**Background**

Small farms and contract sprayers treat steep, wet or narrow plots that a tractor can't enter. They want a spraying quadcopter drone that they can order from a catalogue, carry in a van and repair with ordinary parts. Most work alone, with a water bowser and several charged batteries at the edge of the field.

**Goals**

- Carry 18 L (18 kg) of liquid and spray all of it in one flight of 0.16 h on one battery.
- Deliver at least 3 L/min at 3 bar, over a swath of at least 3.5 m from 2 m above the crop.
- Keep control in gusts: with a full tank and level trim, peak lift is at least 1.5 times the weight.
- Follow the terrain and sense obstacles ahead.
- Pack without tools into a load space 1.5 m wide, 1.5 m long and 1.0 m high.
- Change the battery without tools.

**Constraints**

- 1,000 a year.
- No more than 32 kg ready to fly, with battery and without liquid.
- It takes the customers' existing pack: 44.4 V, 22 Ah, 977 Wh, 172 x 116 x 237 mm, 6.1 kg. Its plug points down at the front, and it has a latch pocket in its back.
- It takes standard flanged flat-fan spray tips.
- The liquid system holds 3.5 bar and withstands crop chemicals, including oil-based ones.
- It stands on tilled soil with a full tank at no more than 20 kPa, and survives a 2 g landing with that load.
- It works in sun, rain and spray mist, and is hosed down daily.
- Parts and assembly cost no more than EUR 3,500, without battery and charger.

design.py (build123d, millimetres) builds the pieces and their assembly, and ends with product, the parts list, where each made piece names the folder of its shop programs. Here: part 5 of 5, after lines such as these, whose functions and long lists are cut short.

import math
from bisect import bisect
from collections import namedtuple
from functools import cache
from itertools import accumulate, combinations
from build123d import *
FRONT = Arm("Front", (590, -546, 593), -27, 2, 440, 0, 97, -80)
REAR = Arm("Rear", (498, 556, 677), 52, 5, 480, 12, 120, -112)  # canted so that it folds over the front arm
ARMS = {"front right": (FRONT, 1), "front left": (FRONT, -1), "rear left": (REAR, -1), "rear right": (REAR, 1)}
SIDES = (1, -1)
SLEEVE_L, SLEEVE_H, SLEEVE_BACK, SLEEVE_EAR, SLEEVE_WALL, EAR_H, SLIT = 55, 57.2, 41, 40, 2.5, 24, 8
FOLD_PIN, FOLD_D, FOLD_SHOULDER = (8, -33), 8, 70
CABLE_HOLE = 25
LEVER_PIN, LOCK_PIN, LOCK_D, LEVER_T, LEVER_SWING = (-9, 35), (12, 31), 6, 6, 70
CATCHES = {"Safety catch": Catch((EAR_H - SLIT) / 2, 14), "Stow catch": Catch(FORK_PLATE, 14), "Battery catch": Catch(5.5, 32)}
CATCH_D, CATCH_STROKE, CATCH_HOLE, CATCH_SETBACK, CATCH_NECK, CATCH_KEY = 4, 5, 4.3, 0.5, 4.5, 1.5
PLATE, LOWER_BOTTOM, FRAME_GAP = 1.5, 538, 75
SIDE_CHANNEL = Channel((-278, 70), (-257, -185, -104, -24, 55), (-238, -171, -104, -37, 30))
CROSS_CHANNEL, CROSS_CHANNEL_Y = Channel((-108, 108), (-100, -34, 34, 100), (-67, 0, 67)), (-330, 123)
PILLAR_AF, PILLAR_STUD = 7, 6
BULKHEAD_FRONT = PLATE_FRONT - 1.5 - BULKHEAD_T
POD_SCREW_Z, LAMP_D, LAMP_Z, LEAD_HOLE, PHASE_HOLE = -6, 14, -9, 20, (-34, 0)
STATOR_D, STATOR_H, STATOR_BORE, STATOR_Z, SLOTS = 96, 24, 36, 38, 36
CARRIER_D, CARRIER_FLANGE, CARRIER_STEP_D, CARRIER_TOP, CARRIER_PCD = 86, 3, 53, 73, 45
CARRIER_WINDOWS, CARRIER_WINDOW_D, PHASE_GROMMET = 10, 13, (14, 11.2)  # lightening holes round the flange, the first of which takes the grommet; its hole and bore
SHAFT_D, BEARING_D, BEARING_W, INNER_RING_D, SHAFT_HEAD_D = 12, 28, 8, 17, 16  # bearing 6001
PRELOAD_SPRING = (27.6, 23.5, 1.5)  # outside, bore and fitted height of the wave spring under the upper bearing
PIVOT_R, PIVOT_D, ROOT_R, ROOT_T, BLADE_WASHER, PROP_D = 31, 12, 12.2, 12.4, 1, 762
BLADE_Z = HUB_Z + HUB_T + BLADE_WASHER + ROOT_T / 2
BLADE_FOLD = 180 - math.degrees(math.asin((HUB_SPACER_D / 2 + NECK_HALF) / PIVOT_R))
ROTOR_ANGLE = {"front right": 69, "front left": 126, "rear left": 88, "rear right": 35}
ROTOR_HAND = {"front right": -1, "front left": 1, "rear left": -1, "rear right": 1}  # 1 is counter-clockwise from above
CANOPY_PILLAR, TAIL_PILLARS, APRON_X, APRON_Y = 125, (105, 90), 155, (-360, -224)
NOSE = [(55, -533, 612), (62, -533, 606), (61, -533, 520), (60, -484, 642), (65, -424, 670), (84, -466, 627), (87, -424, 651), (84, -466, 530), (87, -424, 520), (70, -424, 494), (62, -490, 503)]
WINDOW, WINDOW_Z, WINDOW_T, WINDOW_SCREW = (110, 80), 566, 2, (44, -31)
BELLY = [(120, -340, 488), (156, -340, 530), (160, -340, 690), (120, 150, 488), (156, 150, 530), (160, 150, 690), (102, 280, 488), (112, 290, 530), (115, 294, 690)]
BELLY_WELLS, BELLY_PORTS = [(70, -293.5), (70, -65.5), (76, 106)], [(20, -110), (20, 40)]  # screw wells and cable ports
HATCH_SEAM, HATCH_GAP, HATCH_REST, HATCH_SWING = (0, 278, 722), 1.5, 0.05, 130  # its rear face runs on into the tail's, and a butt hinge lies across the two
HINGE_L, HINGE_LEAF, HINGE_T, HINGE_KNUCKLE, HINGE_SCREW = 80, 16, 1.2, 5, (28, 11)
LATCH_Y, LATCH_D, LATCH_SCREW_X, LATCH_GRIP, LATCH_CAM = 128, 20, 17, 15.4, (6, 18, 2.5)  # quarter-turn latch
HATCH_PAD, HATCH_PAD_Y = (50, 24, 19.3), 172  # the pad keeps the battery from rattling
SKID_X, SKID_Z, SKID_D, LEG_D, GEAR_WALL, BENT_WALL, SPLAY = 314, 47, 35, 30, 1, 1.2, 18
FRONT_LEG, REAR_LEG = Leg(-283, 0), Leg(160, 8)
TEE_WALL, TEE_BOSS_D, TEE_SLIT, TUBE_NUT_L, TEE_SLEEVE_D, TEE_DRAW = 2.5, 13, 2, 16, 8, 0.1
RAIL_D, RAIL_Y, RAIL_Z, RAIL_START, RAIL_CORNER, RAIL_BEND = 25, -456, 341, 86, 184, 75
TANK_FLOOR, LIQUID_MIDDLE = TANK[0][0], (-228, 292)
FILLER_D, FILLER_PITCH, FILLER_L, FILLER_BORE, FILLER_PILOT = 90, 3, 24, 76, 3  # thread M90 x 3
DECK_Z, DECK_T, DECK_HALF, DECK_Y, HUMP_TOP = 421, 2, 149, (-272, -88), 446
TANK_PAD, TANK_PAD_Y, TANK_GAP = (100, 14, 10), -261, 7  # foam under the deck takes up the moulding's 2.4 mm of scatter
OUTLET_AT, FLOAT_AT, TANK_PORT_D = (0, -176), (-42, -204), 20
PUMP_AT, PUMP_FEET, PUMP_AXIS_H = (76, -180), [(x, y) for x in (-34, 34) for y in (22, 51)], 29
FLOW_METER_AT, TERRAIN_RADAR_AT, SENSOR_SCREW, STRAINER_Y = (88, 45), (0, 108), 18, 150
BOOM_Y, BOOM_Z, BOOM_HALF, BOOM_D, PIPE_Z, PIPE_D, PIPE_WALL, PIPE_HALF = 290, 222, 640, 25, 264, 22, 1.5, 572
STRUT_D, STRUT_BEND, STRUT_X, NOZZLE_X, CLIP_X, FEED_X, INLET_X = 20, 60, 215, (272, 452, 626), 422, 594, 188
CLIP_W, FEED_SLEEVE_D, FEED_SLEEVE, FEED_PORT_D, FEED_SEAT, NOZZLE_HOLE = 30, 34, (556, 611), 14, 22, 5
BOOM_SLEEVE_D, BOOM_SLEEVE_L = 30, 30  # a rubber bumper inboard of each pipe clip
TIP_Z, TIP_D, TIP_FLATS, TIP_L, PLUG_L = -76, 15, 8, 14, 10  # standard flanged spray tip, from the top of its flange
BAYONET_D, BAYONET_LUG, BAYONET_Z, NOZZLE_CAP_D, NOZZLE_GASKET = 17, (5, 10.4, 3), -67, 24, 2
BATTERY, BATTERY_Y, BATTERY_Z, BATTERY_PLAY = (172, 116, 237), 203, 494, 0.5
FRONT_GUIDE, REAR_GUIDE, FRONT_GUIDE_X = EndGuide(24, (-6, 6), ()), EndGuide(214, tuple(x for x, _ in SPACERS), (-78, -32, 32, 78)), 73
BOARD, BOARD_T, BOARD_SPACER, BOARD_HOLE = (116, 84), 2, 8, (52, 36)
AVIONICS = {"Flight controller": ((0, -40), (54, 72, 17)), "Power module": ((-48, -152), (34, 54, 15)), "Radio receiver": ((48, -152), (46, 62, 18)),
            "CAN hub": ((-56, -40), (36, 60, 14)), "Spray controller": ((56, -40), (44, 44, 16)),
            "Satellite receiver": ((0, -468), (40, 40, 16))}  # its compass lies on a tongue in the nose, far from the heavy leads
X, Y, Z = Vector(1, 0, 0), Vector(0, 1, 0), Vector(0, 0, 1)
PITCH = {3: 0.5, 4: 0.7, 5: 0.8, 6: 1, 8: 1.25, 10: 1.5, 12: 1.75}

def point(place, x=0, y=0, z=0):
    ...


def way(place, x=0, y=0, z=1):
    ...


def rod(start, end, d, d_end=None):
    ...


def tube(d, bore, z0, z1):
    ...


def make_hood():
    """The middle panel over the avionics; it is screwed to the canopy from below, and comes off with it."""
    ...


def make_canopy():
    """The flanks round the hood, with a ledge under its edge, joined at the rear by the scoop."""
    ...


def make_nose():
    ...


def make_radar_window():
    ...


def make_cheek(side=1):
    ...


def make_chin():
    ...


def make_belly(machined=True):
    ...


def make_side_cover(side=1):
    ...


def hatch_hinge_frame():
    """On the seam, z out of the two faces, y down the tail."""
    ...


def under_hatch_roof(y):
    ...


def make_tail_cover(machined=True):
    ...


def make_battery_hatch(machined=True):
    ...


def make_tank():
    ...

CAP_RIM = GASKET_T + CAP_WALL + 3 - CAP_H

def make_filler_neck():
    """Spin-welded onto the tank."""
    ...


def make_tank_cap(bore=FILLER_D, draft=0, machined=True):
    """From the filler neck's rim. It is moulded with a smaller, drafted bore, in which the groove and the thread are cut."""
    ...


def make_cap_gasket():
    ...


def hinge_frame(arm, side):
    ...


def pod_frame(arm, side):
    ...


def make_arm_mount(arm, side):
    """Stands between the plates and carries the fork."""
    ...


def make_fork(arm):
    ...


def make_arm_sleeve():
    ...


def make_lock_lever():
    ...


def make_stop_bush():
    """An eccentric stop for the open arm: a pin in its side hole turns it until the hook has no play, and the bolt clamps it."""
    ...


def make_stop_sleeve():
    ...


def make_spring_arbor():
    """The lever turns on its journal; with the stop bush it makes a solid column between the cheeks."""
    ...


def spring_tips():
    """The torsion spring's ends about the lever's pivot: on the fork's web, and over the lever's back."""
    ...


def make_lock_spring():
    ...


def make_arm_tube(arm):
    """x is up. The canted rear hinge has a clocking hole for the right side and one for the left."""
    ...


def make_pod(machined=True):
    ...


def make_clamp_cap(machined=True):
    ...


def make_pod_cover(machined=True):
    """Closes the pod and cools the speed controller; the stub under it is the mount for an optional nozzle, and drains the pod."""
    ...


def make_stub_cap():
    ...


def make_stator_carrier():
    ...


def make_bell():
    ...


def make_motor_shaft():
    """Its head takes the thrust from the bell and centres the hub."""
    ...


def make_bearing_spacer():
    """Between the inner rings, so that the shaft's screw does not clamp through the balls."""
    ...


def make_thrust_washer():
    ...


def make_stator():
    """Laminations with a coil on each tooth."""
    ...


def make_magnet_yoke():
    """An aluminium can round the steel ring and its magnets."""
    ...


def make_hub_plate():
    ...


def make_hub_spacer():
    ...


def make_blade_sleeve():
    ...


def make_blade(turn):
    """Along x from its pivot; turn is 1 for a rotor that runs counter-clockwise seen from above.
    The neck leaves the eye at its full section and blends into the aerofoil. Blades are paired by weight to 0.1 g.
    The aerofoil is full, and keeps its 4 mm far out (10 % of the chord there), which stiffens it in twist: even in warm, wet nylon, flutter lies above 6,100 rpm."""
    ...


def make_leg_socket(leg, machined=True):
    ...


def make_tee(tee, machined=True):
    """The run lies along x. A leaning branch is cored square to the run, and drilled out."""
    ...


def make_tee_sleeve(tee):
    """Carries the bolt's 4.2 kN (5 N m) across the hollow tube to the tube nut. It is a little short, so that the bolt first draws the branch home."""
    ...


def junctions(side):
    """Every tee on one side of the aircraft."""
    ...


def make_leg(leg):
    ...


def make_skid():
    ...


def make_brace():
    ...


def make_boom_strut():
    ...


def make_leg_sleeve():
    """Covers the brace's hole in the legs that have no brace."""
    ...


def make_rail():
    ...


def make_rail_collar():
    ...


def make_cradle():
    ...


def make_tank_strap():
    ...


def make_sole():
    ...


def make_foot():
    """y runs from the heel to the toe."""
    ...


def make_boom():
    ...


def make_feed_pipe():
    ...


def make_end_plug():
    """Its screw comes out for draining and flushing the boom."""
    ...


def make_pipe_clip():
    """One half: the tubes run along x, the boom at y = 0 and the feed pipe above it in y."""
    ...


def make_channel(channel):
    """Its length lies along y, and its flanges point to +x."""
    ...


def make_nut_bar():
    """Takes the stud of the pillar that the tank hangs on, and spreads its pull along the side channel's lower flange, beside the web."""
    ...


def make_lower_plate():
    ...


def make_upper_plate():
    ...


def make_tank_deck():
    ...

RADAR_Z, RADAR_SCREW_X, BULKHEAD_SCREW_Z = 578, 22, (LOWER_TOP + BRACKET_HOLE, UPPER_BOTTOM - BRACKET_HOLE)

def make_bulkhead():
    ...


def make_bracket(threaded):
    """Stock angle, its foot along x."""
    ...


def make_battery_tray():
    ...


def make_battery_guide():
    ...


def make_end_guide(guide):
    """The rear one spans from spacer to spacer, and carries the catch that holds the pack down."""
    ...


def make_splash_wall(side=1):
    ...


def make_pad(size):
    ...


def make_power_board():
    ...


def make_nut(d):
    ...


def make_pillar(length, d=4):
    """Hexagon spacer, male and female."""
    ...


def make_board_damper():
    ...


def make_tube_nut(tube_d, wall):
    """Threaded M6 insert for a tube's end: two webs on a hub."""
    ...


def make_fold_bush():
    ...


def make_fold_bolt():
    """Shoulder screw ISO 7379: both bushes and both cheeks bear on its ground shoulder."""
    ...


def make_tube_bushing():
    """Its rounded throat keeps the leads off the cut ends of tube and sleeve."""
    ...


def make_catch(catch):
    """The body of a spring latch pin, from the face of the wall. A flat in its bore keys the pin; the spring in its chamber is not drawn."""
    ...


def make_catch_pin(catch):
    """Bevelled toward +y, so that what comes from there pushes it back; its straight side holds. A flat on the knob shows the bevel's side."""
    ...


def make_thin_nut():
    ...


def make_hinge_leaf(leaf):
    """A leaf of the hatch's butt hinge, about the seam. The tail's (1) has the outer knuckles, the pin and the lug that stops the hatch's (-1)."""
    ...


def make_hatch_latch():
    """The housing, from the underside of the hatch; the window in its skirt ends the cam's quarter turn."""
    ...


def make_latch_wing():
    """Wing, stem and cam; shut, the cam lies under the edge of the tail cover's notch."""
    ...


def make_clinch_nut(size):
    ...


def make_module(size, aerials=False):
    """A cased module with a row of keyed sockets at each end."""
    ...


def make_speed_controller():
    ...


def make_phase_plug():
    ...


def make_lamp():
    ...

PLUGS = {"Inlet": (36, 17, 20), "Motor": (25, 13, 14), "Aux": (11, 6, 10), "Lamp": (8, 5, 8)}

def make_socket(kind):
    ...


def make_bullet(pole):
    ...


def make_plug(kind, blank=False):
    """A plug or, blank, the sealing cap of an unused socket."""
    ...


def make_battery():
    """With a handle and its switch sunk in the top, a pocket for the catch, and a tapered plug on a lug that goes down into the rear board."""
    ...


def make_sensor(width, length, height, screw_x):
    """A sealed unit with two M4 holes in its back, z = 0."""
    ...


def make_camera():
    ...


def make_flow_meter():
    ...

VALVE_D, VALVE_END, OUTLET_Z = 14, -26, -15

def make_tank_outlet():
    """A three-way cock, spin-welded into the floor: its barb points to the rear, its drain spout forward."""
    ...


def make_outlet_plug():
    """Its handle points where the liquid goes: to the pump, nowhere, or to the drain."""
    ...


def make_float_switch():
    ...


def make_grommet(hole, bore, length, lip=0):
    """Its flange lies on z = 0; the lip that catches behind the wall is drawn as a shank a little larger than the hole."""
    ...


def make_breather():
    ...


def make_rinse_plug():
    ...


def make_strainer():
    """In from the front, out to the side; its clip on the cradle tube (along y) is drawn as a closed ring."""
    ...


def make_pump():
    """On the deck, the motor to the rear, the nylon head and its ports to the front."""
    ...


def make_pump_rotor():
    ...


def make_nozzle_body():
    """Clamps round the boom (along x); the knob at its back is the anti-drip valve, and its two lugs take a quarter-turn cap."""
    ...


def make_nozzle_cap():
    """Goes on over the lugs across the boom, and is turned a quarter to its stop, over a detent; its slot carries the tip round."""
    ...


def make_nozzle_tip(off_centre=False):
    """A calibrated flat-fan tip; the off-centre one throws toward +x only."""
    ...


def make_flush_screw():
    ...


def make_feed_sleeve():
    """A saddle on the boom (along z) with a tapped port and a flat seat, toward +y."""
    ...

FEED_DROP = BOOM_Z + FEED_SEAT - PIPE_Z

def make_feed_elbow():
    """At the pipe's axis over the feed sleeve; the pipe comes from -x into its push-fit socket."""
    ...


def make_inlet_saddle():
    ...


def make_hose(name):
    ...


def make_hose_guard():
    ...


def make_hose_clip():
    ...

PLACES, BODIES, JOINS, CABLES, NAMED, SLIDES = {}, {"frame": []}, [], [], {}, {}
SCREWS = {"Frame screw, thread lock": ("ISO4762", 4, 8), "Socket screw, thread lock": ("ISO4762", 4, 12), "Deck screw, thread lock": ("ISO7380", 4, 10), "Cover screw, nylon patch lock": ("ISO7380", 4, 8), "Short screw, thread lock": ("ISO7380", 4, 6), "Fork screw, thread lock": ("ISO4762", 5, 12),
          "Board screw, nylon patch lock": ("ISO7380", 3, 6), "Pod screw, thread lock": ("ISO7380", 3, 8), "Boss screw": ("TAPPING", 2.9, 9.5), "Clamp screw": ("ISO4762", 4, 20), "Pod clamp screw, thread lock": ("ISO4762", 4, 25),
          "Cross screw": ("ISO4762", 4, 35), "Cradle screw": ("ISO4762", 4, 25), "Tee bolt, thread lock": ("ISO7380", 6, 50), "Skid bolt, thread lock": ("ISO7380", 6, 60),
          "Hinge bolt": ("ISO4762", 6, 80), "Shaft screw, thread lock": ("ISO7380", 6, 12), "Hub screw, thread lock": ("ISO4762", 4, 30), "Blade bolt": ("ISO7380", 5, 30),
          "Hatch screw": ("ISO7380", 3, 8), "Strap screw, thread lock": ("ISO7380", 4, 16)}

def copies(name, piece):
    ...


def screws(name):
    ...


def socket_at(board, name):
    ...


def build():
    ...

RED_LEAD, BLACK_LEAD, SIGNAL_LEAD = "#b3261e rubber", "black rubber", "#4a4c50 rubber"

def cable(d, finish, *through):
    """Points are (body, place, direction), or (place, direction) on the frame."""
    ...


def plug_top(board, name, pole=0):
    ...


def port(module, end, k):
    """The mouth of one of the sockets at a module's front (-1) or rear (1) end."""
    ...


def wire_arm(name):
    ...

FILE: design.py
def wire():
    """The leads are tied to the plates' bars; the ties and the signal leads' plugs are left out."""
    for name in ARMS:
        wire_arm(name)
    (px, py), (qx, qy) = BELLY_PORTS
    floor, pump_end = BELLY[0][2], Vector(PUMP_AT[0], PUMP_AT[1] + 62, DECK_Z + DECK_T + PUMP_AXIS_H)
    for finish, pole in ((RED_LEAD, 1), (BLACK_LEAD, -1)):
        cable(6.5, finish, (plug_top("rear", "link", pole), Z), ((pole * 3.5, 36, 684), -Y), ((pole * 3.5, -182, 694), -Y), (plug_top("front", "inlet", pole), -Z))
        cable(2.2, finish, (plug_top("rear", "aux right", pole), Z), ((36 + pole * 2.5, 58, 660), -Y), ((30 + pole * 2.5, 34, 616), -Z), ((px + pole * 2.5, py + 44, 566), (0, -1, -0.4)),
              ((px + pole * 2.5, py + 6, 534), -Z), ((px + pole * 2.5, py + 4, floor), -Z), ((px + 26, py + 22, 452 + pole * 2.5), X), (pump_end + Vector(-8, 0, pole * 2.5), -Y))
        cable(2.2, finish, (plug_top("rear", "aux left", pole), Z), ((-40 + pole * 2.5, 50, 660), -Y), ((-46 + pole * 1.5, -66, 642), (0, -1, -0.1)), (port("Power module", 1, 0) + X * pole * 1.5, -Y))
        cable(2.2, finish, (port("Power module", -1, 1) + X * pole * 1.5, -Y), ((-6, -197 - pole * 1.5, 642), X), (port("Radio receiver", -1, 0) - X * pole * 1.5, Y))
        cable(2.2, finish, (port("Power module", -1, 0) + X * pole * 1.5, -Y), ((-30, -190, 648 + pole * 1.5), (1, 0.6, 0.3)), ((56 + pole * 2, -110, 648), (0.5, 1, -0.3)), (port("Spray controller", -1, 1) + X * pole * 1.5, Y))
    hop = lambda start, top, end: cable(3, SIGNAL_LEAD, start, *top, end)
    hop((port("Power module", 1, -1), Y), [], (port("CAN hub", -1, 0), Y))
    hop((port("Power module", 1, 1), Y), [], (port("Flight controller", -1, 0), Y))
    hop((port("Flight controller", 1, 0), Y), [((-22, 20, 630), -X)], (port("CAN hub", 1, 1), -Y))
    hop((port("CAN hub", 1, 0), Y), [((0, 30, 636), X)], (port("Spray controller", 1, 0), -Y))
    hop((port("Flight controller", -1, -2), -Y), [((-24, -150, 624), -Y), ((-42, -199, 620), (-1, -0.15, 0)), ((-65, -218, 621), -Y), ((-65, -290, 621), -Y), ((-40, -340, 621), (0.6, -1, 0)), ((0, -410, 621), -Y)], (port("Satellite receiver", 1, 0), -Y))
    hop((port("Flight controller", -1, 2), -Y), [], (port("Radio receiver", 1, -1), -Y))
    hop((port("CAN hub", -1, 1), -Y), [((-66, -92, 636), -X), ((-84, -50, 638), Y), ((-72, 40, 640), (0.1, 1, 0)), ((-60, 104, 640), (0.2, 1, 0))], (socket_at("rear", "inlet") + Vector(-PLUGS["Inlet"][0] / 2, 0, 6), X))
    hop((port("Radio receiver", 1, 0), Y), [((44, -104, 612), (-0.3, 0, -1)), ((26, -140, 580), (-0.2, -1, -0.2)), ((8, -258, 539), (0, -1, -0.7)), ((4, -330, 520), -Y), ((4, -400, 524), -Y), ((4, -470, 526), -Y)], ((4, NOSE[0][1] + 22, WINDOW_Z - 24), -Y))
    hop((port("CAN hub", -1, -1), -Y), [((-54, -100, 616), (0, -0.6, -1)), ((-30, -170, 590), -Y), ((0, -310, RADAR_Z), -Y)], ((0, BULKHEAD_FRONT, RADAR_Z), -Y))
    hop((port("CAN hub", 1, -1), Y), [((-56, 14, 628), (0.8, 1, 0)), ((-30, 36, 614), (0.5, 0.3, -1)), ((qx - 4, qy, floor + 10), -Z), ((qx - 4, qy + 12, floor - 12), Y)], ((qx - 4, TERRAIN_RADAR_AT[1] - 25, floor - 10), Y))
    hop((port("Spray controller", 1, 1), Y), [((58, 12, 628), (-0.6, 1, 0)), ((34, 42, 614), (-0.3, 0.3, -1)), ((qx + 4, qy, floor + 10), -Z), ((qx + 20, qy + 2, floor - 14), X)], ((FLOW_METER_AT[0] - 16, FLOW_METER_AT[1], floor - 14), X))
    hop((port("Spray controller", -1, 0), -Y), [((50, -96, 616), (-0.2, -0.4, -1)), ((px + 3, py - 4, floor + 6), -Z), ((px + 24, py + 14, 462), X)], (pump_end + Vector(-4, 0, 10), -Y))
    hop((port("Spray controller", -1, -1), -Y), [((38, -94, 616), (-0.2, -0.4, -1)), ((px - 4, py - 3, floor + 6), -Z), ((8, -80, 440), (0, 0.3, -1)), ((-16, -112, 300), -Z), ((-26, -122, 190), -Z), ((-36, -156, 158), -Y),
         ((-42, -190, 156), -Y)], ((*FLOAT_AT, TANK_FLOOR - 9), Z))


# ======== Words for the product's description
BLACK, PAINT, NYLON = "#26272a paint", "#1f2022 paint", "#222325 plastic"
PALE, GREY, SLATE, DARK = "#d6d6d8 plastic", "#8d9196 plastic", "#53575d plastic", "#393b3f plastic"
MOTOR = "frameless brushless outrunner motor 9624, stator 96 x 24, 36 slots 42 poles, 165 rpm/V, 44.4 V 3000 W continuous, 6200 W for 10 s, sensorless"
PUMP = "brushless motor 44.4 V 60 W with driver and diaphragm pump head, 5 L/min 3.5 bar"
COCK = "three-way tank cock (spray, shut, drain) with detents, spin-weld flange and 12 mm barb"
BUTT_HINGE = "butt hinge 80 x 32 with a stop at 130 degrees, black anodised aluminium"
LATCH = "sealed quarter-turn wing latch with detents, flange mounted, grip 15"


def made(folder, material, finish, **more):
    return {"folder": folder, "material": material, "finish": finish, **more}


def unit(what, finish, grams, **more):
    return {"bought": what, "finish": finish, "grams": grams, **more}


def thread(male, d, start, end, pitch=None):
    return {"male": male, "d": d, "pitch": pitch or PITCH[d], "from": start, "to": end}


def back_holes(x):
    return [thread(False, 4, (s * x, 0, 0), (s * x, 0, 9)) for s in SIDES]


def pillar(length, d=4):
    threads = [thread(True, d, (0, 0, 0), (0, 0, -PILLAR_STUD)), thread(False, d, (0, 0, length), (0, 0, length - min(12, length - 2)))]
    return unit(f"aluminium hexagon spacer M{d} x {length:g}, male and female", BLACK, round(length * 0.11, 1), threads=threads)


def catch_parts(name):
    wall, barrel = CATCHES[name]
    nose = CATCH_SETBACK - wall
    what = f"spring latch pin M6 x {CATCH_NECK - nose:g}, barrel {barrel - CATCH_NECK:g}, hardened bevelled 4 mm pin keyed against turning, 6 to 12 N, knob with rest position, stainless"
    return {name: unit(what, "stainless steel", round(0.25 * barrel + 1), material="stainless steel 303", threads=[thread(True, 6, (0, 0, CATCH_NECK), (0, 0, nose))]),
            f"{name} pin": unit(what, PAINT, round(0.1 * barrel + 2.5), material="stainless steel 420")}


def hinge_joint(name, on, moves, at, axis, **more):
    return {"name": name, "type": "hinge", "on": on, "moves": moves, "at": at, "axis": axis, **more}


def mechanism():
    """Joints, stops, springs and drives."""
    joints, stops, springs, drives = [], [], [], []
    for name, (arm, side) in ARMS.items():
        hinge, pod, link, rotor = hinge_frame(arm, side), pod_frame(arm, side), f"{name} arm", f"{name} rotor"
        fold, lock, lever, sleeve = f"{name} fold", f"{name} lock", NAMED["lever", name], NAMED["sleeve", name]
        along_arm = (-ROTOR_ANGLE[name] * ROTOR_HAND[name]) % 180
        joints += [hinge_joint(lock, "frame", f"{name} lever", point(hinge, *LEVER_PIN), way(hinge), range=[0, LEVER_SWING], after={f"{name} safety": CATCH_STROKE}),
                   hinge_joint(fold, "frame", link, point(hinge, *FOLD_PIN), -way(hinge), range=[0, arm.fold], holds_by=[lever, NAMED["lock pin", name]],
                               after={f"{name} safety": CATCH_STROKE, f"{name} stow": CATCH_STROKE, lock: LEVER_SWING, rotor: along_arm}),
                   hinge_joint(rotor, link, rotor, point(pod, z=STATOR_Z), way(pod) * ROTOR_HAND[name])]
        stops += [{"joint": fold, "at": 0, "between": [sleeve, NAMED["stop bush", name]]}, {"joint": fold, "at": arm.fold, "between": [sleeve, NAMED["stop", name]]},
                  {"joint": lock, "at": 0, "between": [lever, NAMED["lock pin", name]]}, {"joint": lock, "at": LEVER_SWING, "between": [lever, NAMED["fork", name]]}]
        fixed, moving = (point(hinge * Pos(*LEVER_PIN), *tip) for tip in spring_tips())
        springs.append({"copy": NAMED["spring", name], "from": ["frame", fixed], "to": [f"{name} lever", moving]})
        drives.append({"joint": rotor, "by": NAMED["motor", name], "rated": 6, "peak": 8.5, "speed": 5250 * 6})  # 240 N of thrust at peak; with a full tank the front pair hovers at 134 N and 4.9 N m
        for k in (1, 2):
            blade, washer, at = NAMED["blade", name, k]
            joint = f"{name} blade {k}"
            joints.append(hinge_joint(joint, rotor, joint, point(at, z=BLADE_Z), way(at), range=[-round(BLADE_FOLD, 1), round(BLADE_FOLD, 1)], holds_by=[washer, blade]))
            stops += [{"joint": joint, "at": s * round(BLADE_FOLD, 1), "between": [blade, NAMED["spacer", name]]} for s in SIDES]
    joints.append(hinge_joint("pump", "frame", "pump rotor", (*PUMP_AT, DECK_Z + DECK_T + PUMP_AXIS_H), Y))
    drives.append({"joint": "pump", "by": ["Pump-1", "Pump rotor-1"], "rated": 0.15, "peak": 0.3, "speed": 3000 * 6})
    for name, (on, at, parts) in SLIDES.items():
        joints.append({"name": name, "type": "slide", "on": on, "moves": name, "at": at.position, "axis": way(at), "range": [0, CATCH_STROKE], "holds_by": parts})
        stops += [{"joint": name, "at": end, "between": parts} for end in (0, CATCH_STROKE)]
    cock, latch, opened = ["Outlet plug-1", "Tank outlet-1"], ["Latch wing-1", "Hatch latch-1"], {"hatch latch": 90, "hatch": HATCH_SWING, "battery catch": CATCH_STROKE}
    joints += [hinge_joint("tank cock", "frame", "outlet plug", (*OUTLET_AT, TANK_FLOOR + OUTLET_Z), -Z, range=[0, 180], holds_by=cock),
               hinge_joint("hatch", "frame", "hatch", point(hatch_hinge_frame(), z=HINGE_KNUCKLE / 2), -X, range=[0, HATCH_SWING], after={"hatch latch": 90}, holds_by=["Latch wing-1", "Tail cover-1"]),
               hinge_joint("hatch latch", "hatch", "hatch latch", under_hatch_roof(LATCH_Y).position, way(under_hatch_roof(LATCH_Y)), range=[0, 90], holds_by=latch),
               {"name": "battery", "type": "slide", "on": "frame", "moves": "battery", "at": (0, BATTERY_Y, BATTERY_Z), "axis": Z, "range": [0, BATTERY[2] + 15], "comes_out": True, "after": opened,
                "holds_by": ["Battery catch pin-1", "Battery-1"]}]
    stops += [*({"joint": "tank cock", "at": end, "between": cock} for end in (0, 180)), *({"joint": "hatch latch", "at": end, "between": latch} for end in (0, 90)),
              {"joint": "hatch", "at": 0, "between": ["Battery hatch-1", "Tail cover-1"]}, {"joint": "hatch", "at": HATCH_SWING, "between": ["Hinge hatch leaf-1", "Hinge tail leaf-1"]},
              {"joint": "battery", "at": 0, "between": ["Battery-1", NAMED["tray"]]}]
    return {"joints": joints, "stops": stops, "springs": springs, "drives": drives}


def show():
    parked = {f"{name} rotor": 1080 + (90 - ROTOR_ANGLE[name]) * ROTOR_HAND[name] for name in ARMS}
    blades = {f"{name} blade {k}": turn * (1 if arm is FRONT else -1) for name, (arm, _) in ARMS.items() for k, turn in ((1, -90), (2, 90))}
    folds = lambda arm: {f"{name} fold": arm.fold for name, (kind, _) in ARMS.items() if kind is arm}
    each = lambda joint, to: {f"{name} {joint}": to for name in ARMS}
    return [{"move": {**parked, "pump": 1440}, "seconds": 3, "steady": True}, {"move": each("safety", CATCH_STROKE) | each("stow", CATCH_STROKE), "seconds": 0.2}, {"move": blades | each("lock", LEVER_SWING), "seconds": 0.8},
            {"move": folds(REAR), "seconds": 1.1}, {"move": folds(FRONT), "seconds": 1.1}, {"move": each("stow", 0), "seconds": 0.2}]


if __name__ == "__main__":
    order = build()
    wire()
    assembly = Compound(children=[
        *copies("Lower plate", make_lower_plate()),  # Lower plate
        *copies("Upper plate", make_upper_plate()),  # Upper plate
        *copies("Front right mount", make_arm_mount(FRONT, 1)),  # Front right mount
        *copies("Front left mount", make_arm_mount(FRONT, -1)),  # Front left mount
        *copies("Rear right mount", make_arm_mount(REAR, 1)),  # Rear right mount
        *copies("Rear left mount", make_arm_mount(REAR, -1)),  # Rear left mount
        *copies("Front fork", make_fork(FRONT)),  # Front fork
        *copies("Rear fork", make_fork(REAR)),  # Rear fork
        *copies("Arm sleeve", make_arm_sleeve()),  # Arm sleeve
        *copies("Lock lever", make_lock_lever()),  # Lock lever
        *copies("Stop bush", make_stop_bush()),  # Stop bush
        *copies("Spring arbor", make_spring_arbor()),  # Spring arbor
        *copies("Pod", make_pod()),  # Pod
        *copies("Clamp cap", make_clamp_cap()),  # Clamp cap
        *copies("Pod cover", make_pod_cover()),  # Pod cover
        *copies("Stub cap", make_stub_cap()),  # Stub cap
        *copies("Stator carrier", make_stator_carrier()),  # Stator carrier
        *copies("Bell", make_bell()),  # Bell
        *copies("Motor shaft", make_motor_shaft()),  # Motor shaft
        *copies("Thrust washer", make_thrust_washer()),  # Thrust washer
        *copies("Hub plate", make_hub_plate()),  # Hub plate
        *copies("Hub spacer", make_hub_spacer()),  # Hub spacer
        *copies("Blade sleeve", make_blade_sleeve()),  # Blade sleeve
        *copies("Blade CCW", make_blade(1)),  # Blade CCW
        *copies("Blade CW", make_blade(-1)),  # Blade CW
        *copies("Hood", make_hood()),  # Hood
        *copies("Canopy", make_canopy()),  # Canopy
        *copies("Nose", make_nose()),  # Nose
        *copies("Radar window", make_radar_window()),  # Radar window
        *copies("Right cheek", make_cheek(1)),  # Right cheek
        *copies("Left cheek", make_cheek(-1)),  # Left cheek
        *copies("Chin", make_chin()),  # Chin
        *copies("Belly", make_belly()),  # Belly
        *copies("Right side cover", make_side_cover(1)),  # Right side cover
        *copies("Left side cover", make_side_cover(-1)),  # Left side cover
        *copies("Tail cover", make_tail_cover()),  # Tail cover
        *copies("Battery hatch", make_battery_hatch()),  # Battery hatch
        *copies("Hatch pad", make_pad(HATCH_PAD)),  # Hatch pad
        *copies("Tank pad", make_pad(TANK_PAD)),  # Tank pad
        *copies("Bulkhead", make_bulkhead()),  # Bulkhead
        *copies("Bulkhead bracket", make_bracket(True)),  # Bulkhead bracket
        *copies("Cover bracket", make_bracket(False)),  # Cover bracket
        *copies("Battery tray", make_battery_tray()),  # Battery tray
        *copies("Battery guide", make_battery_guide()),  # Battery guide
        *copies("Front battery guide", make_end_guide(FRONT_GUIDE)),  # Front battery guide
        *copies("Rear battery guide", make_end_guide(REAR_GUIDE)),  # Rear battery guide
        *copies("Right splash wall", make_splash_wall(1)),  # Right splash wall
        *copies("Left splash wall", make_splash_wall(-1)),  # Left splash wall
        *copies("Power board", make_power_board()),  # Power board
        *copies("Front leg socket", make_leg_socket(FRONT_LEG)),  # Front leg socket
        *copies("Rear leg socket", make_leg_socket(REAR_LEG)),  # Rear leg socket
        *copies("Front leg", make_leg(FRONT_LEG)),  # Front leg
        *copies("Rear leg", make_leg(REAR_LEG)),  # Rear leg
        *copies("Leg sleeve", make_leg_sleeve()),  # Leg sleeve
        *copies("Skid", make_skid()),  # Skid
        *copies("Brace", make_brace()),  # Brace
        *copies("Front skid tee", make_tee(junctions(1)["Front skid tee"].tee)),  # Front skid tee
        *copies("Strut tee", make_tee(junctions(1)["Strut tee"].tee)),  # Strut tee
        *copies("Boom tee", make_tee(junctions(1)["Boom tee"].tee)),  # Boom tee
        *copies("Cradle tee", make_tee(junctions(1)["Cradle tee"].tee)),  # Cradle tee
        *copies("Rear skid tee", make_tee(junctions(1)["Rear skid tee"].tee)),  # Rear skid tee
        *copies("Leg tee", make_tee(junctions(1)["Rail tee"].tee)),  # Leg tee
        *copies("Foot", make_foot()),  # Foot
        *copies("Sole", make_sole()),  # Sole
        *copies("Tank", make_tank()),  # Tank
        *copies("Filler neck", make_filler_neck()),  # Filler neck
        *copies("Tank cap", make_tank_cap()),  # Tank cap
        *copies("Cap gasket", make_cap_gasket()),  # Cap gasket
        *copies("Tank deck", make_tank_deck()),  # Tank deck
        *copies("Tank strap", make_tank_strap()),  # Tank strap
        *copies("Rail", make_rail()),  # Rail
        *copies("Rail collar", make_rail_collar()),  # Rail collar
        *copies("Cradle", make_cradle()),  # Cradle
        *copies("Boom strut", make_boom_strut()),  # Boom strut
        *copies("Boom", make_boom()),  # Boom
        *copies("Feed pipe", make_feed_pipe()),  # Feed pipe
        *copies("End plug", make_end_plug()),  # End plug
        *copies("Pipe clip", make_pipe_clip()),  # Pipe clip
        *copies("Side channel", make_channel(SIDE_CHANNEL)),  # Side channel
        *copies("Cross channel", make_channel(CROSS_CHANNEL)),  # Cross channel
        *copies("Nut bar", make_nut_bar()),  # Nut bar
        *copies("Stop sleeve", make_stop_sleeve()),  # Stop sleeve
        *copies("Bearing spacer", make_bearing_spacer()),  # Bearing spacer
        *copies("Leg tee sleeve", make_tee_sleeve(junctions(1)["Rail tee"].tee)),  # Leg tee sleeve
        *copies("Front skid tee sleeve", make_tee_sleeve(junctions(1)["Front skid tee"].tee)),  # Front skid tee sleeve
        *copies("Rear skid tee sleeve", make_tee_sleeve(junctions(1)["Rear skid tee"].tee)),  # Rear skid tee sleeve
        *copies("Front arm tube", make_arm_tube(FRONT)),  # Front arm tube
        *copies("Rear arm tube", make_arm_tube(REAR)),  # Rear arm tube
        *copies("Tube bushing", make_tube_bushing()),  # Tube bushing
        *copies("Fold bolt", make_fold_bolt()),  # Fold bolt
        *copies("Fold washer", tube(12, 6.4, 0, 1.6)),  # Fold washer
        *copies("Fold bush", make_fold_bush()),  # Fold bush
        *copies("Lock pin", rod((0, 0, 0), (0, 0, EAR_H), LOCK_D)),  # Lock pin
        *copies("Lock spring", make_lock_spring()),  # Lock spring
        *copies("Safety catch", make_catch(CATCHES["Safety catch"])),  # Safety catch
        *copies("Safety catch pin", make_catch_pin(CATCHES["Safety catch"])),  # Safety catch pin
        *copies("Stow catch", make_catch(CATCHES["Stow catch"])),  # Stow catch
        *copies("Stow catch pin", make_catch_pin(CATCHES["Stow catch"])),  # Stow catch pin
        *copies("Battery catch", make_catch(CATCHES["Battery catch"])),  # Battery catch
        *copies("Battery catch pin", make_catch_pin(CATCHES["Battery catch"])),  # Battery catch pin
        *copies("Hinge tail leaf", make_hinge_leaf(1)),  # Hinge tail leaf
        *copies("Hinge hatch leaf", make_hinge_leaf(-1)),  # Hinge hatch leaf
        *copies("Hatch latch", make_hatch_latch()),  # Hatch latch
        *copies("Latch wing", make_latch_wing()),  # Latch wing
        *copies("Stator", make_stator()),  # Stator
        *copies("Magnet yoke", make_magnet_yoke()),  # Magnet yoke
        *copies("Bearing outer ring", tube(BEARING_D, INNER_RING_D + 0.2, 0, BEARING_W)),  # Bearing outer ring
        *copies("Bearing inner ring", tube(INNER_RING_D, SHAFT_D, 0, BEARING_W)),  # Bearing inner ring
        *copies("Preload spring", tube(*PRELOAD_SPRING[:2], 0, PRELOAD_SPRING[2])),  # Preload spring
        *copies("Speed controller", make_speed_controller()),  # Speed controller
        *copies("Lamp", make_lamp()),  # Lamp
        *copies("Blade washer", tube(22, PIVOT_D + 0.2, 0, BLADE_WASHER)),  # Blade washer
        *copies("Wave washer", tube(22, PIVOT_D + 0.5, 0, 0.5)),  # Wave washer
        *copies("Battery", make_battery()),  # Battery
        *copies("Inlet socket", make_socket("Inlet")),  # Inlet socket
        *copies("Motor socket", make_socket("Motor")),  # Motor socket
        *copies("Aux socket", make_socket("Aux")),  # Aux socket
        *copies("Inlet plug", make_plug("Inlet")),  # Inlet plug
        *copies("Motor plug", make_bullet(1)),  # Motor plug
        *copies("Motor return plug", make_bullet(-1)),  # Motor return plug
        *copies("Aux plug", make_plug("Aux")),  # Aux plug
        *copies("Phase plug", make_phase_plug()),  # Phase plug
        *copies("Lamp plug", make_plug("Lamp")),  # Lamp plug
        *copies("Inlet cap", make_plug("Inlet", blank=True)),  # Inlet cap
        *copies("Aux cap", make_plug("Aux", blank=True)),  # Aux cap
        *copies("Flight controller", make_module(AVIONICS["Flight controller"][1])),  # Flight controller
        *copies("Power module", make_module(AVIONICS["Power module"][1])),  # Power module
        *copies("Radio receiver", make_module(AVIONICS["Radio receiver"][1], aerials=True)),  # Radio receiver
        *copies("CAN hub", make_module(AVIONICS["CAN hub"][1])),  # CAN hub
        *copies("Spray controller", make_module(AVIONICS["Spray controller"][1])),  # Spray controller
        *copies("Satellite receiver", make_module(AVIONICS["Satellite receiver"][1])),  # Satellite receiver
        *copies("Forward radar", make_sensor(70, 26, 60, RADAR_SCREW_X)),  # Forward radar
        *copies("Terrain radar", make_sensor(80, 50, 18, SENSOR_SCREW)),  # Terrain radar
        *copies("Camera", make_camera()),  # Camera
        *copies("Flow meter", make_flow_meter()),  # Flow meter
        *copies("Pump", make_pump()),  # Pump
        *copies("Pump rotor", make_pump_rotor()),  # Pump rotor
        *copies("Tank outlet", make_tank_outlet()),  # Tank outlet
        *copies("Outlet plug", make_outlet_plug()),  # Outlet plug
        *copies("Float switch", make_float_switch()),  # Float switch
        *copies("Tank grommet", make_grommet(TANK_PORT_D, 13.4, 5)),  # Tank grommet
        *copies("Cable grommet", make_grommet(CABLE_HOLE, 19, 4, 3)),  # Cable grommet
        *copies("Small grommet", make_grommet(LEAD_HOLE, 16, 3)),  # Small grommet
        *copies("Phase grommet", make_grommet(*PHASE_GROMMET, CARRIER_FLANGE + 0.5)),  # Phase grommet
        *copies("Breather", make_breather()),  # Breather
        *copies("Rinse plug", make_rinse_plug()),  # Rinse plug
        *copies("Strainer", make_strainer()),  # Strainer
        *copies("Nozzle body", make_nozzle_body()),  # Nozzle body
        *copies("Nozzle cap", make_nozzle_cap()),  # Nozzle cap
        *copies("Nozzle tip", make_nozzle_tip()),  # Nozzle tip
        *copies("Off-centre tip", make_nozzle_tip(off_centre=True)),  # Off-centre tip
        *copies("Nozzle gasket", tube(BAYONET_D - 1, NOZZLE_HOLE + 1, 0, NOZZLE_GASKET + 0.4)),  # Nozzle gasket
        *copies("Flush screw", make_flush_screw()),  # Flush screw
        *copies("Feed sleeve", make_feed_sleeve()),  # Feed sleeve
        *copies("Boom sleeve", tube(BOOM_SLEEVE_D, BOOM_D - 0.4, 0, BOOM_SLEEVE_L)),  # Boom sleeve
        *copies("Drain hose", make_hose("Drain hose")),  # Drain hose
        *copies("Suction hose", make_hose("Suction hose")),  # Suction hose
        *copies("Pump hose", make_hose("Pump hose")),  # Pump hose
        *copies("Boom hose", make_hose("Boom hose")),  # Boom hose
        *copies("Hose clip", make_hose_clip()),  # Hose clip
        *copies("Hose guard", make_hose_guard()),  # Hose guard
        *copies("Feed elbow", make_feed_elbow()),  # Feed elbow
        *copies("Inlet saddle", make_inlet_saddle()),  # Inlet saddle
        *copies("Tube nut 30", make_tube_nut(LEG_D, GEAR_WALL)),  # Tube nut 30
        *copies("Tube nut 25", make_tube_nut(RAIL_D, BENT_WALL)),  # Tube nut 25
        *copies("Tube nut 20", make_tube_nut(STRUT_D, BENT_WALL)),  # Tube nut 20
        *copies("Frame spacer", make_pillar(FRAME_GAP)),  # Frame spacer
        *copies("Deck pillar", make_pillar(LOWER_BOTTOM - DECK_Z - DECK_T)),  # Deck pillar
        *copies("Canopy pillar", make_pillar(CANOPY_PILLAR)),  # Canopy pillar
        *copies("Front tail pillar", make_pillar(TAIL_PILLARS[0])),  # Front tail pillar
        *copies("Rear tail pillar", make_pillar(TAIL_PILLARS[1])),  # Rear tail pillar
        *copies("Board spacer", make_pillar(BOARD_SPACER, 3)),  # Board spacer
        *copies("Board damper", make_board_damper()),  # Board damper
        *copies("Clinch nut M3", make_clinch_nut(3)),  # Clinch nut M3
        *copies("Clinch nut M4", make_clinch_nut(4)),  # Clinch nut M4
        *copies("Clinch nut M6", make_clinch_nut(6)),  # Clinch nut M6
        *copies("Guide insert", tube(5, 4, -5, 0)),  # Guide insert
        *copies("Set screw, thread lock", rod((0, 0, -4), (0, 0, 0), 4)),  # Set screw, thread lock
        *copies("Nut M3", make_nut(3)),  # Nut M3
        *copies("Nut M4", make_nut(4)),  # Nut M4
        *copies("Nut M5", make_nut(5)),  # Nut M5
        *copies("Nut M6", make_nut(6)),  # Nut M6
        *copies("Catch lock nut", make_thin_nut()),  # Catch lock nut
        *screws("Frame screw, thread lock"),  # Frame screw, thread lock
        *screws("Socket screw, thread lock"),  # Socket screw, thread lock
        *screws("Deck screw, thread lock"),  # Deck screw, thread lock
        *screws("Cover screw, nylon patch lock"),  # Cover screw, nylon patch lock
        *screws("Short screw, thread lock"),  # Short screw, thread lock
        *screws("Fork screw, thread lock"),  # Fork screw, thread lock
        *screws("Board screw, nylon patch lock"),  # Board screw, nylon patch lock
        *screws("Pod screw, thread lock"),  # Pod screw, thread lock
        *screws("Boss screw"),  # Boss screw
        *screws("Clamp screw"),  # Clamp screw
        *screws("Pod clamp screw, thread lock"),  # Pod clamp screw, thread lock
        *screws("Cross screw"),  # Cross screw
        *screws("Cradle screw"),  # Cradle screw
        *screws("Tee bolt, thread lock"),  # Tee bolt, thread lock
        *screws("Skid bolt, thread lock"),  # Skid bolt, thread lock
        *screws("Hinge bolt"),  # Hinge bolt
        *screws("Shaft screw, thread lock"),  # Shaft screw, thread lock
        *screws("Hub screw, thread lock"),  # Hub screw, thread lock
        *screws("Blade bolt"),  # Blade bolt
        *screws("Hatch screw"),  # Hatch screw
        *screws("Strap screw, thread lock"),  # Strap screw, thread lock
    ])

    pieces = {
        "Lower plate": made("lower_plate", "aluminium 6061-T6", BLACK),
        "Upper plate": made("upper_plate", "aluminium 6061-T6", BLACK),
        "Front right mount": made("front_right_mount", "aluminium 6061-T6", BLACK),
        "Front left mount": made("front_left_mount", "aluminium 6061-T6", BLACK),
        "Rear right mount": made("rear_right_mount", "aluminium 6061-T6", BLACK),
        "Rear left mount": made("rear_left_mount", "aluminium 6061-T6", BLACK),
        "Front fork": made("front_fork", "aluminium 6061-T6", BLACK),
        "Rear fork": made("rear_fork", "aluminium 6061-T6", BLACK),
        "Arm sleeve": made("arm_sleeve", "aluminium 6061-T6", BLACK),
        "Lock lever": made("lock_lever", "aluminium 7075-T6", BLACK),
        "Stop bush": made("stop_bush", "aluminium 6061-T6", BLACK),
        "Spring arbor": made("spring_arbor", "aluminium 7075-T6", BLACK),
        "Pod": made("pod", "aluminium A380", PAINT),
        "Clamp cap": made("clamp_cap", "aluminium A380", PAINT),
        "Pod cover": made("pod_cover", "aluminium A380", PAINT),
        "Stub cap": made("stub_cap", "rubber EPDM", "black rubber"),
        "Stator carrier": made("stator_carrier", "aluminium 6061-T6", BLACK),
        "Bell": made("bell", "aluminium 6061-T6", "aluminium"),
        "Motor shaft": made("motor_shaft", "stainless steel 303", "stainless steel"),
        "Thrust washer": made("thrust_washer", "stainless steel 303", "stainless steel"),
        "Hub plate": made("hub_plate", "aluminium 7075-T6", BLACK),
        "Hub spacer": made("hub_spacer", "aluminium 6061-T6", BLACK),
        "Blade sleeve": made("blade_sleeve", "aluminium 7075-T6", BLACK),
        "Blade CCW": made("blade_ccw", "PA6-GF30", "#3a3b3d plastic"),
        "Blade CW": made("blade_cw", "PA6-GF30", "#3a3b3d plastic"),
        "Hood": made("hood", "ASA", PALE),
        "Canopy": made("canopy", "ASA", SLATE),
        "Nose": made("nose", "ASA", "#2c2d30 plastic"),
        "Radar window": made("radar_window", "acrylic", "#151516 plastic"),
        "Right cheek": made("right_cheek", "ASA", PALE),
        "Left cheek": made("left_cheek", "ASA", PALE),
        "Chin": made("chin", "ASA", DARK),
        "Belly": made("belly", "ASA", DARK),
        "Right side cover": made("right_side_cover", "ASA", GREY),
        "Left side cover": made("left_side_cover", "ASA", GREY),
        "Tail cover": made("tail_cover", "ASA", SLATE),
        "Battery hatch": made("battery_hatch", "ASA", "#686c71 plastic"),
        "Hatch pad": made("hatch_pad", "foam", "black rubber"),
        "Tank pad": made("tank_pad", "foam", "black rubber"),
        "Bulkhead": made("bulkhead", "aluminium 6061-T6", BLACK),
        "Bulkhead bracket": made("bulkhead_bracket", "aluminium 6061-T6", BLACK),
        "Cover bracket": made("cover_bracket", "aluminium 6061-T6", BLACK),
        "Battery tray": made("battery_tray", "aluminium 5052-H32", BLACK),
        "Battery guide": made("battery_guide", "acetal (POM)", NYLON),
        "Front battery guide": made("front_battery_guide", "aluminium 5052-H32", BLACK),
        "Rear battery guide": made("rear_battery_guide", "aluminium 5052-H32", BLACK),
        "Right splash wall": made("right_splash_wall", "aluminium 5052-H32", BLACK),
        "Left splash wall": made("left_splash_wall", "aluminium 5052-H32", BLACK),

        "Power board": made("power_board", "FR4", "green"),
        "Front leg socket": made("front_leg_socket", "aluminium A380", PAINT),
        "Rear leg socket": made("rear_leg_socket", "aluminium A380", PAINT),
        "Front leg": made("front_leg", "aluminium 6061-T6", BLACK),
        "Rear leg": made("rear_leg", "aluminium 6061-T6", BLACK),
        "Leg sleeve": made("leg_sleeve", "PA6", NYLON),
        "Skid": made("skid", "aluminium 6061-T6", BLACK),
        "Brace": made("brace", "aluminium 6061-T6", BLACK),
        "Front skid tee": made("front_skid_tee", "PA6-GF30", NYLON),
        "Strut tee": made("strut_tee", "PA6-GF30", NYLON),
        "Boom tee": made("boom_tee", "PA6-GF30", NYLON),
        "Cradle tee": made("cradle_tee", "PA6-GF30", NYLON),
        "Rear skid tee": made("rear_skid_tee", "aluminium A380", PAINT),
        "Leg tee": made("leg_tee", "PA6-GF30", NYLON),
        "Foot": made("foot", "foam", "#bdb5a3 plastic"),
        "Sole": made("sole", "rubber EPDM", "#34322a plastic"),
        "Tank": made("tank", "HDPE", "#e2e4e3 plastic"),
        "Filler neck": made("filler_neck", "HDPE", "#e2e4e3 plastic", threads=[thread(True, FILLER_D, (0, 0, 0), (0, 0, FILLER_L), FILLER_PITCH)]),
        "Tank cap": made("tank_cap", "PP", NYLON, threads=[thread(False, FILLER_D, (0, 0, CAP_RIM), (0, 0, 0), FILLER_PITCH)]),
        "Cap gasket": made("cap_gasket", "rubber FKM", "black rubber"),
        "Tank deck": made("tank_deck", "aluminium 6061-T6", BLACK),
        "Tank strap": made("tank_strap", "aluminium 6061-T6", BLACK),
        "Rail": made("rail", "aluminium 6061-T6", BLACK),
        "Rail collar": made("rail_collar", "aluminium 6061-T6", "aluminium"),
        "Cradle": made("cradle", "aluminium 6061-T6", BLACK),
        "Boom strut": made("boom_strut", "aluminium 6061-T6", BLACK),
        "Boom": made("boom", "stainless steel 316", "stainless steel"),
        "Feed pipe": made("feed_pipe", "PP-GF30", NYLON),
        "End plug": made("end_plug", "brass C360", "brass"),
        "Pipe clip": made("pipe_clip", "PA6-GF30", NYLON),
        "Side channel": made("side_channel", "aluminium 5052-H32", BLACK),
        "Cross channel": made("cross_channel", "aluminium 5052-H32", BLACK),
        "Nut bar": made("nut_bar", "aluminium 6061-T6", BLACK),
        "Stop sleeve": made("stop_sleeve", "aluminium 6061-T6", BLACK),
        "Bearing spacer": made("bearing_spacer", "aluminium 6061-T6", "aluminium"),
        "Leg tee sleeve": made("leg_tee_sleeve", "aluminium 7075-T6", BLACK),
        "Front skid tee sleeve": made("front_skid_tee_sleeve", "aluminium 7075-T6", BLACK),
        "Rear skid tee sleeve": made("rear_skid_tee_sleeve", "aluminium 7075-T6", BLACK),
        "Front arm tube": unit("woven carbon fibre tube 50 x 1, cut to 377 and jig drilled", "#2b2b2d plastic", 90, material="carbon fibre"),
        "Rear arm tube": unit("woven carbon fibre tube 50 x 1, cut to 417 and jig drilled", "#2b2b2d plastic", 100, material="carbon fibre"),
        "Tube bushing": unit("push-in conduit end bushing for a 48 mm bore", NYLON, 4, material="PA6"),
        "Fold bolt": unit("shoulder screw ISO 7379 8 x 70, M6, hardened stainless", "stainless steel", 35, material="stainless steel 420", threads=[thread(True, 6, (0, 0, -FOLD_SHOULDER), (0, 0, -FOLD_SHOULDER - 11))]),
        "Fold washer": {"bought": "ISO7089 M6", "material": "stainless steel 304"},
        "Fold bush": unit("flanged plain bearing 8 x 10 x 10, polymer", "#c8b560 plastic", 1),
        "Lock pin": unit("grooved pin ISO 8745 6 x 24, stainless, grooved over half its length", "stainless steel", 5, material="stainless steel 303"),
        "Lock spring": unit("torsion spring 2 x 16.6, 11 coils, stainless, preloaded 100 degrees", "stainless steel", 13, material="stainless steel 304"),
        **catch_parts("Safety catch"), **catch_parts("Stow catch"), **catch_parts("Battery catch"),
        "Hinge tail leaf": unit(BUTT_HINGE, BLACK, 8, material="aluminium 6063-T6"),
        "Hinge hatch leaf": unit(BUTT_HINGE, BLACK, 6, material="aluminium 6063-T6"),
        "Hatch latch": unit(LATCH, NYLON, 5, material="PA6-GF30"),
        "Latch wing": unit(LATCH, NYLON, 4, material="PA6-GF30"),
        "Stator": unit(MOTOR, "copper", 615),
        "Magnet yoke": unit(MOTOR, PAINT, 285),
        "Bearing outer ring": {"bought": "BEARING 6001"},
        "Bearing inner ring": {"bought": "BEARING 6001"},
        "Preload spring": unit("bearing preload wave spring washer 23.5 x 27.6, free height 3, 100 N at 1.5", "stainless steel", 0.5, material="stainless spring steel 301"),
        "Speed controller": unit("brushless speed controller 12S 100 A, 150 A peak, sensorless, with speed report, overheat limit, three bullet sockets and a 5 V lamp socket, potted IP67", BLACK, 130),
        "Lamp": unit("LED position lamp 5 V 0.5 W, amber, for a 14 mm hole", "#e8a018 plastic", 5),
        "Blade washer": unit("nylon thrust washer 12.2 x 22 x 1", "#e8e4d8 plastic", 0.3, material="PA6"),
        "Wave washer": unit("wave spring washer 12.5 x 22, free height 1.5, 25 N at 0.6", "stainless steel", 1, material="stainless spring steel 301"),
        "Battery": unit("smart lithium battery 12S 44.4 V 22 Ah 977 Wh in a hard plastic case, with two-pole plug and CAN contacts, BMS protection, gauge, fuse, thermistor and power switch", "#2e3033 plastic", 6100),
        "Inlet socket": unit("keyed anti-spark 250 A (500 A peak) power socket for boards, with two signal contacts", "#e6b422 plastic", 24),
        "Motor socket": unit("polarised two-pole socket for boards, 7 mm bullets, 150 A", "#e6b422 plastic", 10),
        "Aux socket": unit("XT30 30 A socket for boards", "#e6b422 plastic", 2),
        "Inlet plug": unit("keyed anti-spark 250 A (500 A peak) power plug", "#e6b422 plastic", 26),
        "Motor plug": unit("sleeved 7 mm bullet plug 150 A, plus pole", "#b3261e plastic", 5),
        "Motor return plug": unit("sleeved 7 mm bullet plug 150 A, minus pole", NYLON, 5),
        "Aux plug": unit("XT30 30 A plug", "#e6b422 plastic", 2),
        "Phase plug": unit("sleeved 6 mm bullet plug 150 A, colour coded", NYLON, 3),
        "Lamp plug": unit("keyed two-pole plug 3 A", NYLON, 0.4),
        "Inlet cap": unit("sealing cap for the power socket", "black rubber", 3, material="silicone"),
        "Aux cap": unit("sealing cap for an XT30 socket", "black rubber", 0.3, material="silicone"),
        "Flight controller": unit("agricultural flight controller 5 V 5 W with IMU and barometer", "#55585c plastic", 90),
        "Power module": unit("power module 60 V to 5 V 3 A and 12 V 2 A, fused", NYLON, 40),
        "Radio receiver": unit("2.4 GHz radio and video receiver 12 V 3 W, two aerials, S.Bus", NYLON, 70),
        "CAN hub": unit("CAN hub 12 V, six ports", NYLON, 35),
        "Spray controller": unit("spray controller 12 V, CAN, pump output, flow and level inputs", NYLON, 30),
        "Satellite receiver": unit("GNSS receiver with compass 5 V 0.5 W, CAN", NYLON, 45),
        "Forward radar": unit("24 GHz obstacle radar 12 V 3 W, CAN, IP67", NYLON, 110, threads=back_holes(RADAR_SCREW_X)),
        "Terrain radar": unit("24 GHz terrain radar 0.6 to 18 m, 12 V 2 W, CAN, IP67", NYLON, 85, threads=back_holes(SENSOR_SCREW)),
        "Camera": unit("FPV camera 12 V 1 W", NYLON, 20),
        "Flow meter": unit("pulse flow meter 0.2 to 6 L/min, 5 V, 12 mm barbs", NYLON, 60, threads=back_holes(SENSOR_SCREW)),
        "Pump": unit(PUMP, NYLON, 330),
        "Pump rotor": unit(PUMP, "steel", 110),
        "Tank outlet": unit(COCK, NYLON, 12, material="HDPE"),
        "Outlet plug": unit(COCK, NYLON, 5, material="acetal (POM)"),
        "Float switch": unit("push-in float switch 5 V", NYLON, 12),
        "Tank grommet": unit("tank grommet 20 x 14", "black rubber", 2, material="rubber FKM"),
        "Cable grommet": unit("cable grommet 25 x 19", "black rubber", 2, material="rubber EPDM"),
        "Small grommet": unit("cable grommet 20 x 16", "black rubber", 1, material="rubber EPDM"),
        "Phase grommet": unit("cable grommet 14 x 11", "black rubber", 0.7, material="silicone"),
        "Breather": unit("push-in tank breather valve with hose, all FKM", "#47484a plastic", 39, material="rubber FKM"),
        "Rinse plug": unit("pull plug for an 8 mm hole", "black rubber", 2, material="rubber FKM"),
        "Strainer": unit("in-line strainer 50 mesh, 12 mm barbs, with tube clip", NYLON, 35),
        "Nozzle body": unit("clamp-on wet-boom nozzle body for 25 mm tube, with seal, anti-drip valve and bayonet", NYLON, 36),
        "Nozzle cap": unit("quarter-turn bayonet cap for flat-fan tips, self-aligning", "#b8963c plastic", 4, material="PA6"),
        "Nozzle tip": unit("calibrated flat-fan tip 110-015, 0.6 L/min at 3 bar", DARK, 2, material="acetal (POM)"),
        "Off-centre tip": unit("calibrated off-centre flat-fan tip 015, 0.6 L/min at 3 bar, throws 0 to 55 degrees to one side", DARK, 2, material="acetal (POM)"),
        "Nozzle gasket": unit("seat gasket for bayonet caps", "black rubber", 0.6, material="rubber FKM"),
        "Flush screw": unit("screw plug M10 with captive FKM seal, brass", "brass", 10, material="brass C360", threads=[thread(True, 10, (0, 0, 0), (0, 0, -8))]),
        "Feed sleeve": unit("clamp-on saddle for 25 mm tube with FKM seal and M14 x 1.5 port", GREY, 26, material="PP-GF30", threads=[thread(False, FEED_PORT_D, *((0, FEED_SEAT - y, FEED_X - FEED_SLEEVE[0]) for y in (0, 8)), 1.5)]),
        "Boom sleeve": {"bought": "rubber sleeve for 25 mm tube, 30 long", "material": "rubber EPDM", "finish": "black rubber"},
        "Drain hose": {"bought": "braided spray hose 12 x 18 with FKM lining, 10 bar, cut to length", "material": "rubber FKM", "finish": "#3b3c3e plastic"},
        "Suction hose": {"bought": "braided spray hose 12 x 18 with FKM lining, 10 bar, cut to length", "material": "rubber FKM", "finish": "#3b3c3e plastic"},
        "Pump hose": {"bought": "braided spray hose 12 x 18 with FKM lining, 10 bar, cut to length", "material": "rubber FKM", "finish": "#3b3c3e plastic"},
        "Boom hose": {"bought": "braided spray hose 12 x 18 with FKM lining, 10 bar, cut to length", "material": "rubber FKM", "finish": "#3b3c3e plastic"},
        "Hose clip": unit("one-ear hose clip 19.8, stainless", "stainless steel", 3, material="stainless steel 304"),
        "Hose guard": {"bought": "slit hose guard sleeve for 18 mm hose, cut to length", "material": "rubber EPDM", "finish": "#4a4b4d plastic"},
        "Feed elbow": unit("push-fit swivel elbow for 22 mm tube, M14 x 1.5 stud, with grab ring and FKM O-rings", NYLON, 24, material="PP-GF30", threads=[thread(True, FEED_PORT_D, (0, 0, FEED_DROP), (0, 0, FEED_DROP - 7), 1.5)]),
        "Inlet saddle": unit("clamp-on pipe saddle 22 mm with seal, 12 mm barb", NYLON, 14),
        "Tube nut 30": unit("bonded threaded tube insert M6 for 30 x 1 tube, aluminium", "aluminium", 10, threads=[thread(False, 6, (0, 0, 0), (0, 0, TUBE_NUT_L))]),
        "Tube nut 25": unit("bonded threaded tube insert M6 for 25 x 1.2 tube, aluminium", "aluminium", 7, threads=[thread(False, 6, (0, 0, 0), (0, 0, TUBE_NUT_L))]),
        "Tube nut 20": unit("bonded threaded tube insert M6 for 20 x 1.2 tube, aluminium", "aluminium", 5, threads=[thread(False, 6, (0, 0, 0), (0, 0, TUBE_NUT_L))]),
        "Frame spacer": pillar(FRAME_GAP),
        "Deck pillar": pillar(LOWER_BOTTOM - DECK_Z - DECK_T),
        "Canopy pillar": pillar(CANOPY_PILLAR),
        "Front tail pillar": pillar(TAIL_PILLARS[0]),
        "Rear tail pillar": pillar(TAIL_PILLARS[1]),
        "Board spacer": pillar(BOARD_SPACER, 3),
        "Board damper": unit("rubber vibration mount 8 x 8, M3 male and female", "black rubber", 1.2, threads=[thread(True, 3, (0, 0, 0), (0, 0, -PILLAR_STUD)), thread(False, 3, (0, 0, BOARD_SPACER), (0, 0, BOARD_SPACER - 5))]),
        "Clinch nut M3": {"bought": "CLINCH M3"},
        "Clinch nut M4": {"bought": "CLINCH M4"},
        "Clinch nut M6": {"bought": "CLINCH M6"},
        "Guide insert": {"bought": "INSERT M4x5"},
        "Set screw, thread lock": {"bought": "ISO4026 M4x4"},
        "Nut M3": {"bought": "ISO10511 M3"},
        "Nut M4": {"bought": "ISO10511 M4"},
        "Nut M5": {"bought": "ISO7040 M5"},
        "Nut M6": {"bought": "ISO7040 M6"},
        "Catch lock nut": {"bought": "ISO4035 M6", "material": "stainless steel 304"},
        **{name: {"bought": f"TAPPING {d}x{length}" if standard == "TAPPING" else f"{standard} M{d}x{length}", "material": "stainless steel 304"} for name, (standard, d, length) in SCREWS.items()},
    }
    product = {
        "name": "Agricultural spraying quadcopter drone, 18 L",
        "yearly": 1000,
        "pieces": pieces,
        "bodies": BODIES,
        "joins": JOINS,
        **mechanism(),
        "tools": [{"on": "Tank-1", "at": [0, *LIQUID_MIDDLE], "payload_kg": 18}],
        "balances": True,
        # 44.4 V from the battery (its BMS switches and fuses it; 170 A in hover with a full tank, 465 A for seconds) to the rear power board, and by two 8 AWG leads and a 250 A plug at each end on to the front one.
        # Each board: two 150 A outlets, 10 AWG leads to the 100 A speed controllers (in that hover 53 A at the front and 31 A at the rear, 145 A peak); three 10 AWG phase leads with bullet plugs to each motor, which has no sensors; 5 V by a plug to the lamp.
        # At peak a motor needs 32 V of back-EMF and 3.9 V for winding, controller and leads; the pack gives 37.4 V at that current.
        # Rear board, fused at 5 A each: the pump's own driver (1.4 A), and the power module, which gives 5 V 3 A to the flight controller and 12 V 2 A to the CAN hub, the radio receiver and the spray controller.
        # Flight controller: a two-way throttle lead to each speed controller (the rotor's speed comes back on it), CAN to the hub, 5 V and CAN to the satellite receiver, S.Bus from the radio receiver; disarming from the radio stops all motors, and the loss of one rotor stops the other three within 0.3 s.
        # CAN hub: 12 V and data to both radars; data from the battery (volts, current, charge and heat, for the warning and the return to land) and to the spray controller (pump speed, flow meter, float switch).
        # Radio receiver: 12 V and video to the camera.
        "cables": CABLES,
        "order": order,
        "show": show(),
        "spec": {"grams": 25000,
                 "volts": 44.4, "watts": 5400, "run_hours": 0.16,  # the mean of a flight that empties the tank
                 "flows": [{"of": "water", "bar": 3, "in": [*OUTLET_AT, TANK_FLOOR + 1], "out": [NOZZLE_X[-1], BOOM_Y, BOOM_Z + TIP_Z - TIP_L + 8], "bore": 4,
                            "open": {"tank cock": 0}, "shut": {"tank cock": 90}}],
                 "loads": [{"on": "Pod-1", "newtons": 240, "way": [0, 0, 1]}, {"on": "Pod-4", "newtons": 240, "way": [0, 0, 1]}, {"in": "Boom-1", "bar": 3.5}]},  # peak thrust, and the pump's pressure
    }
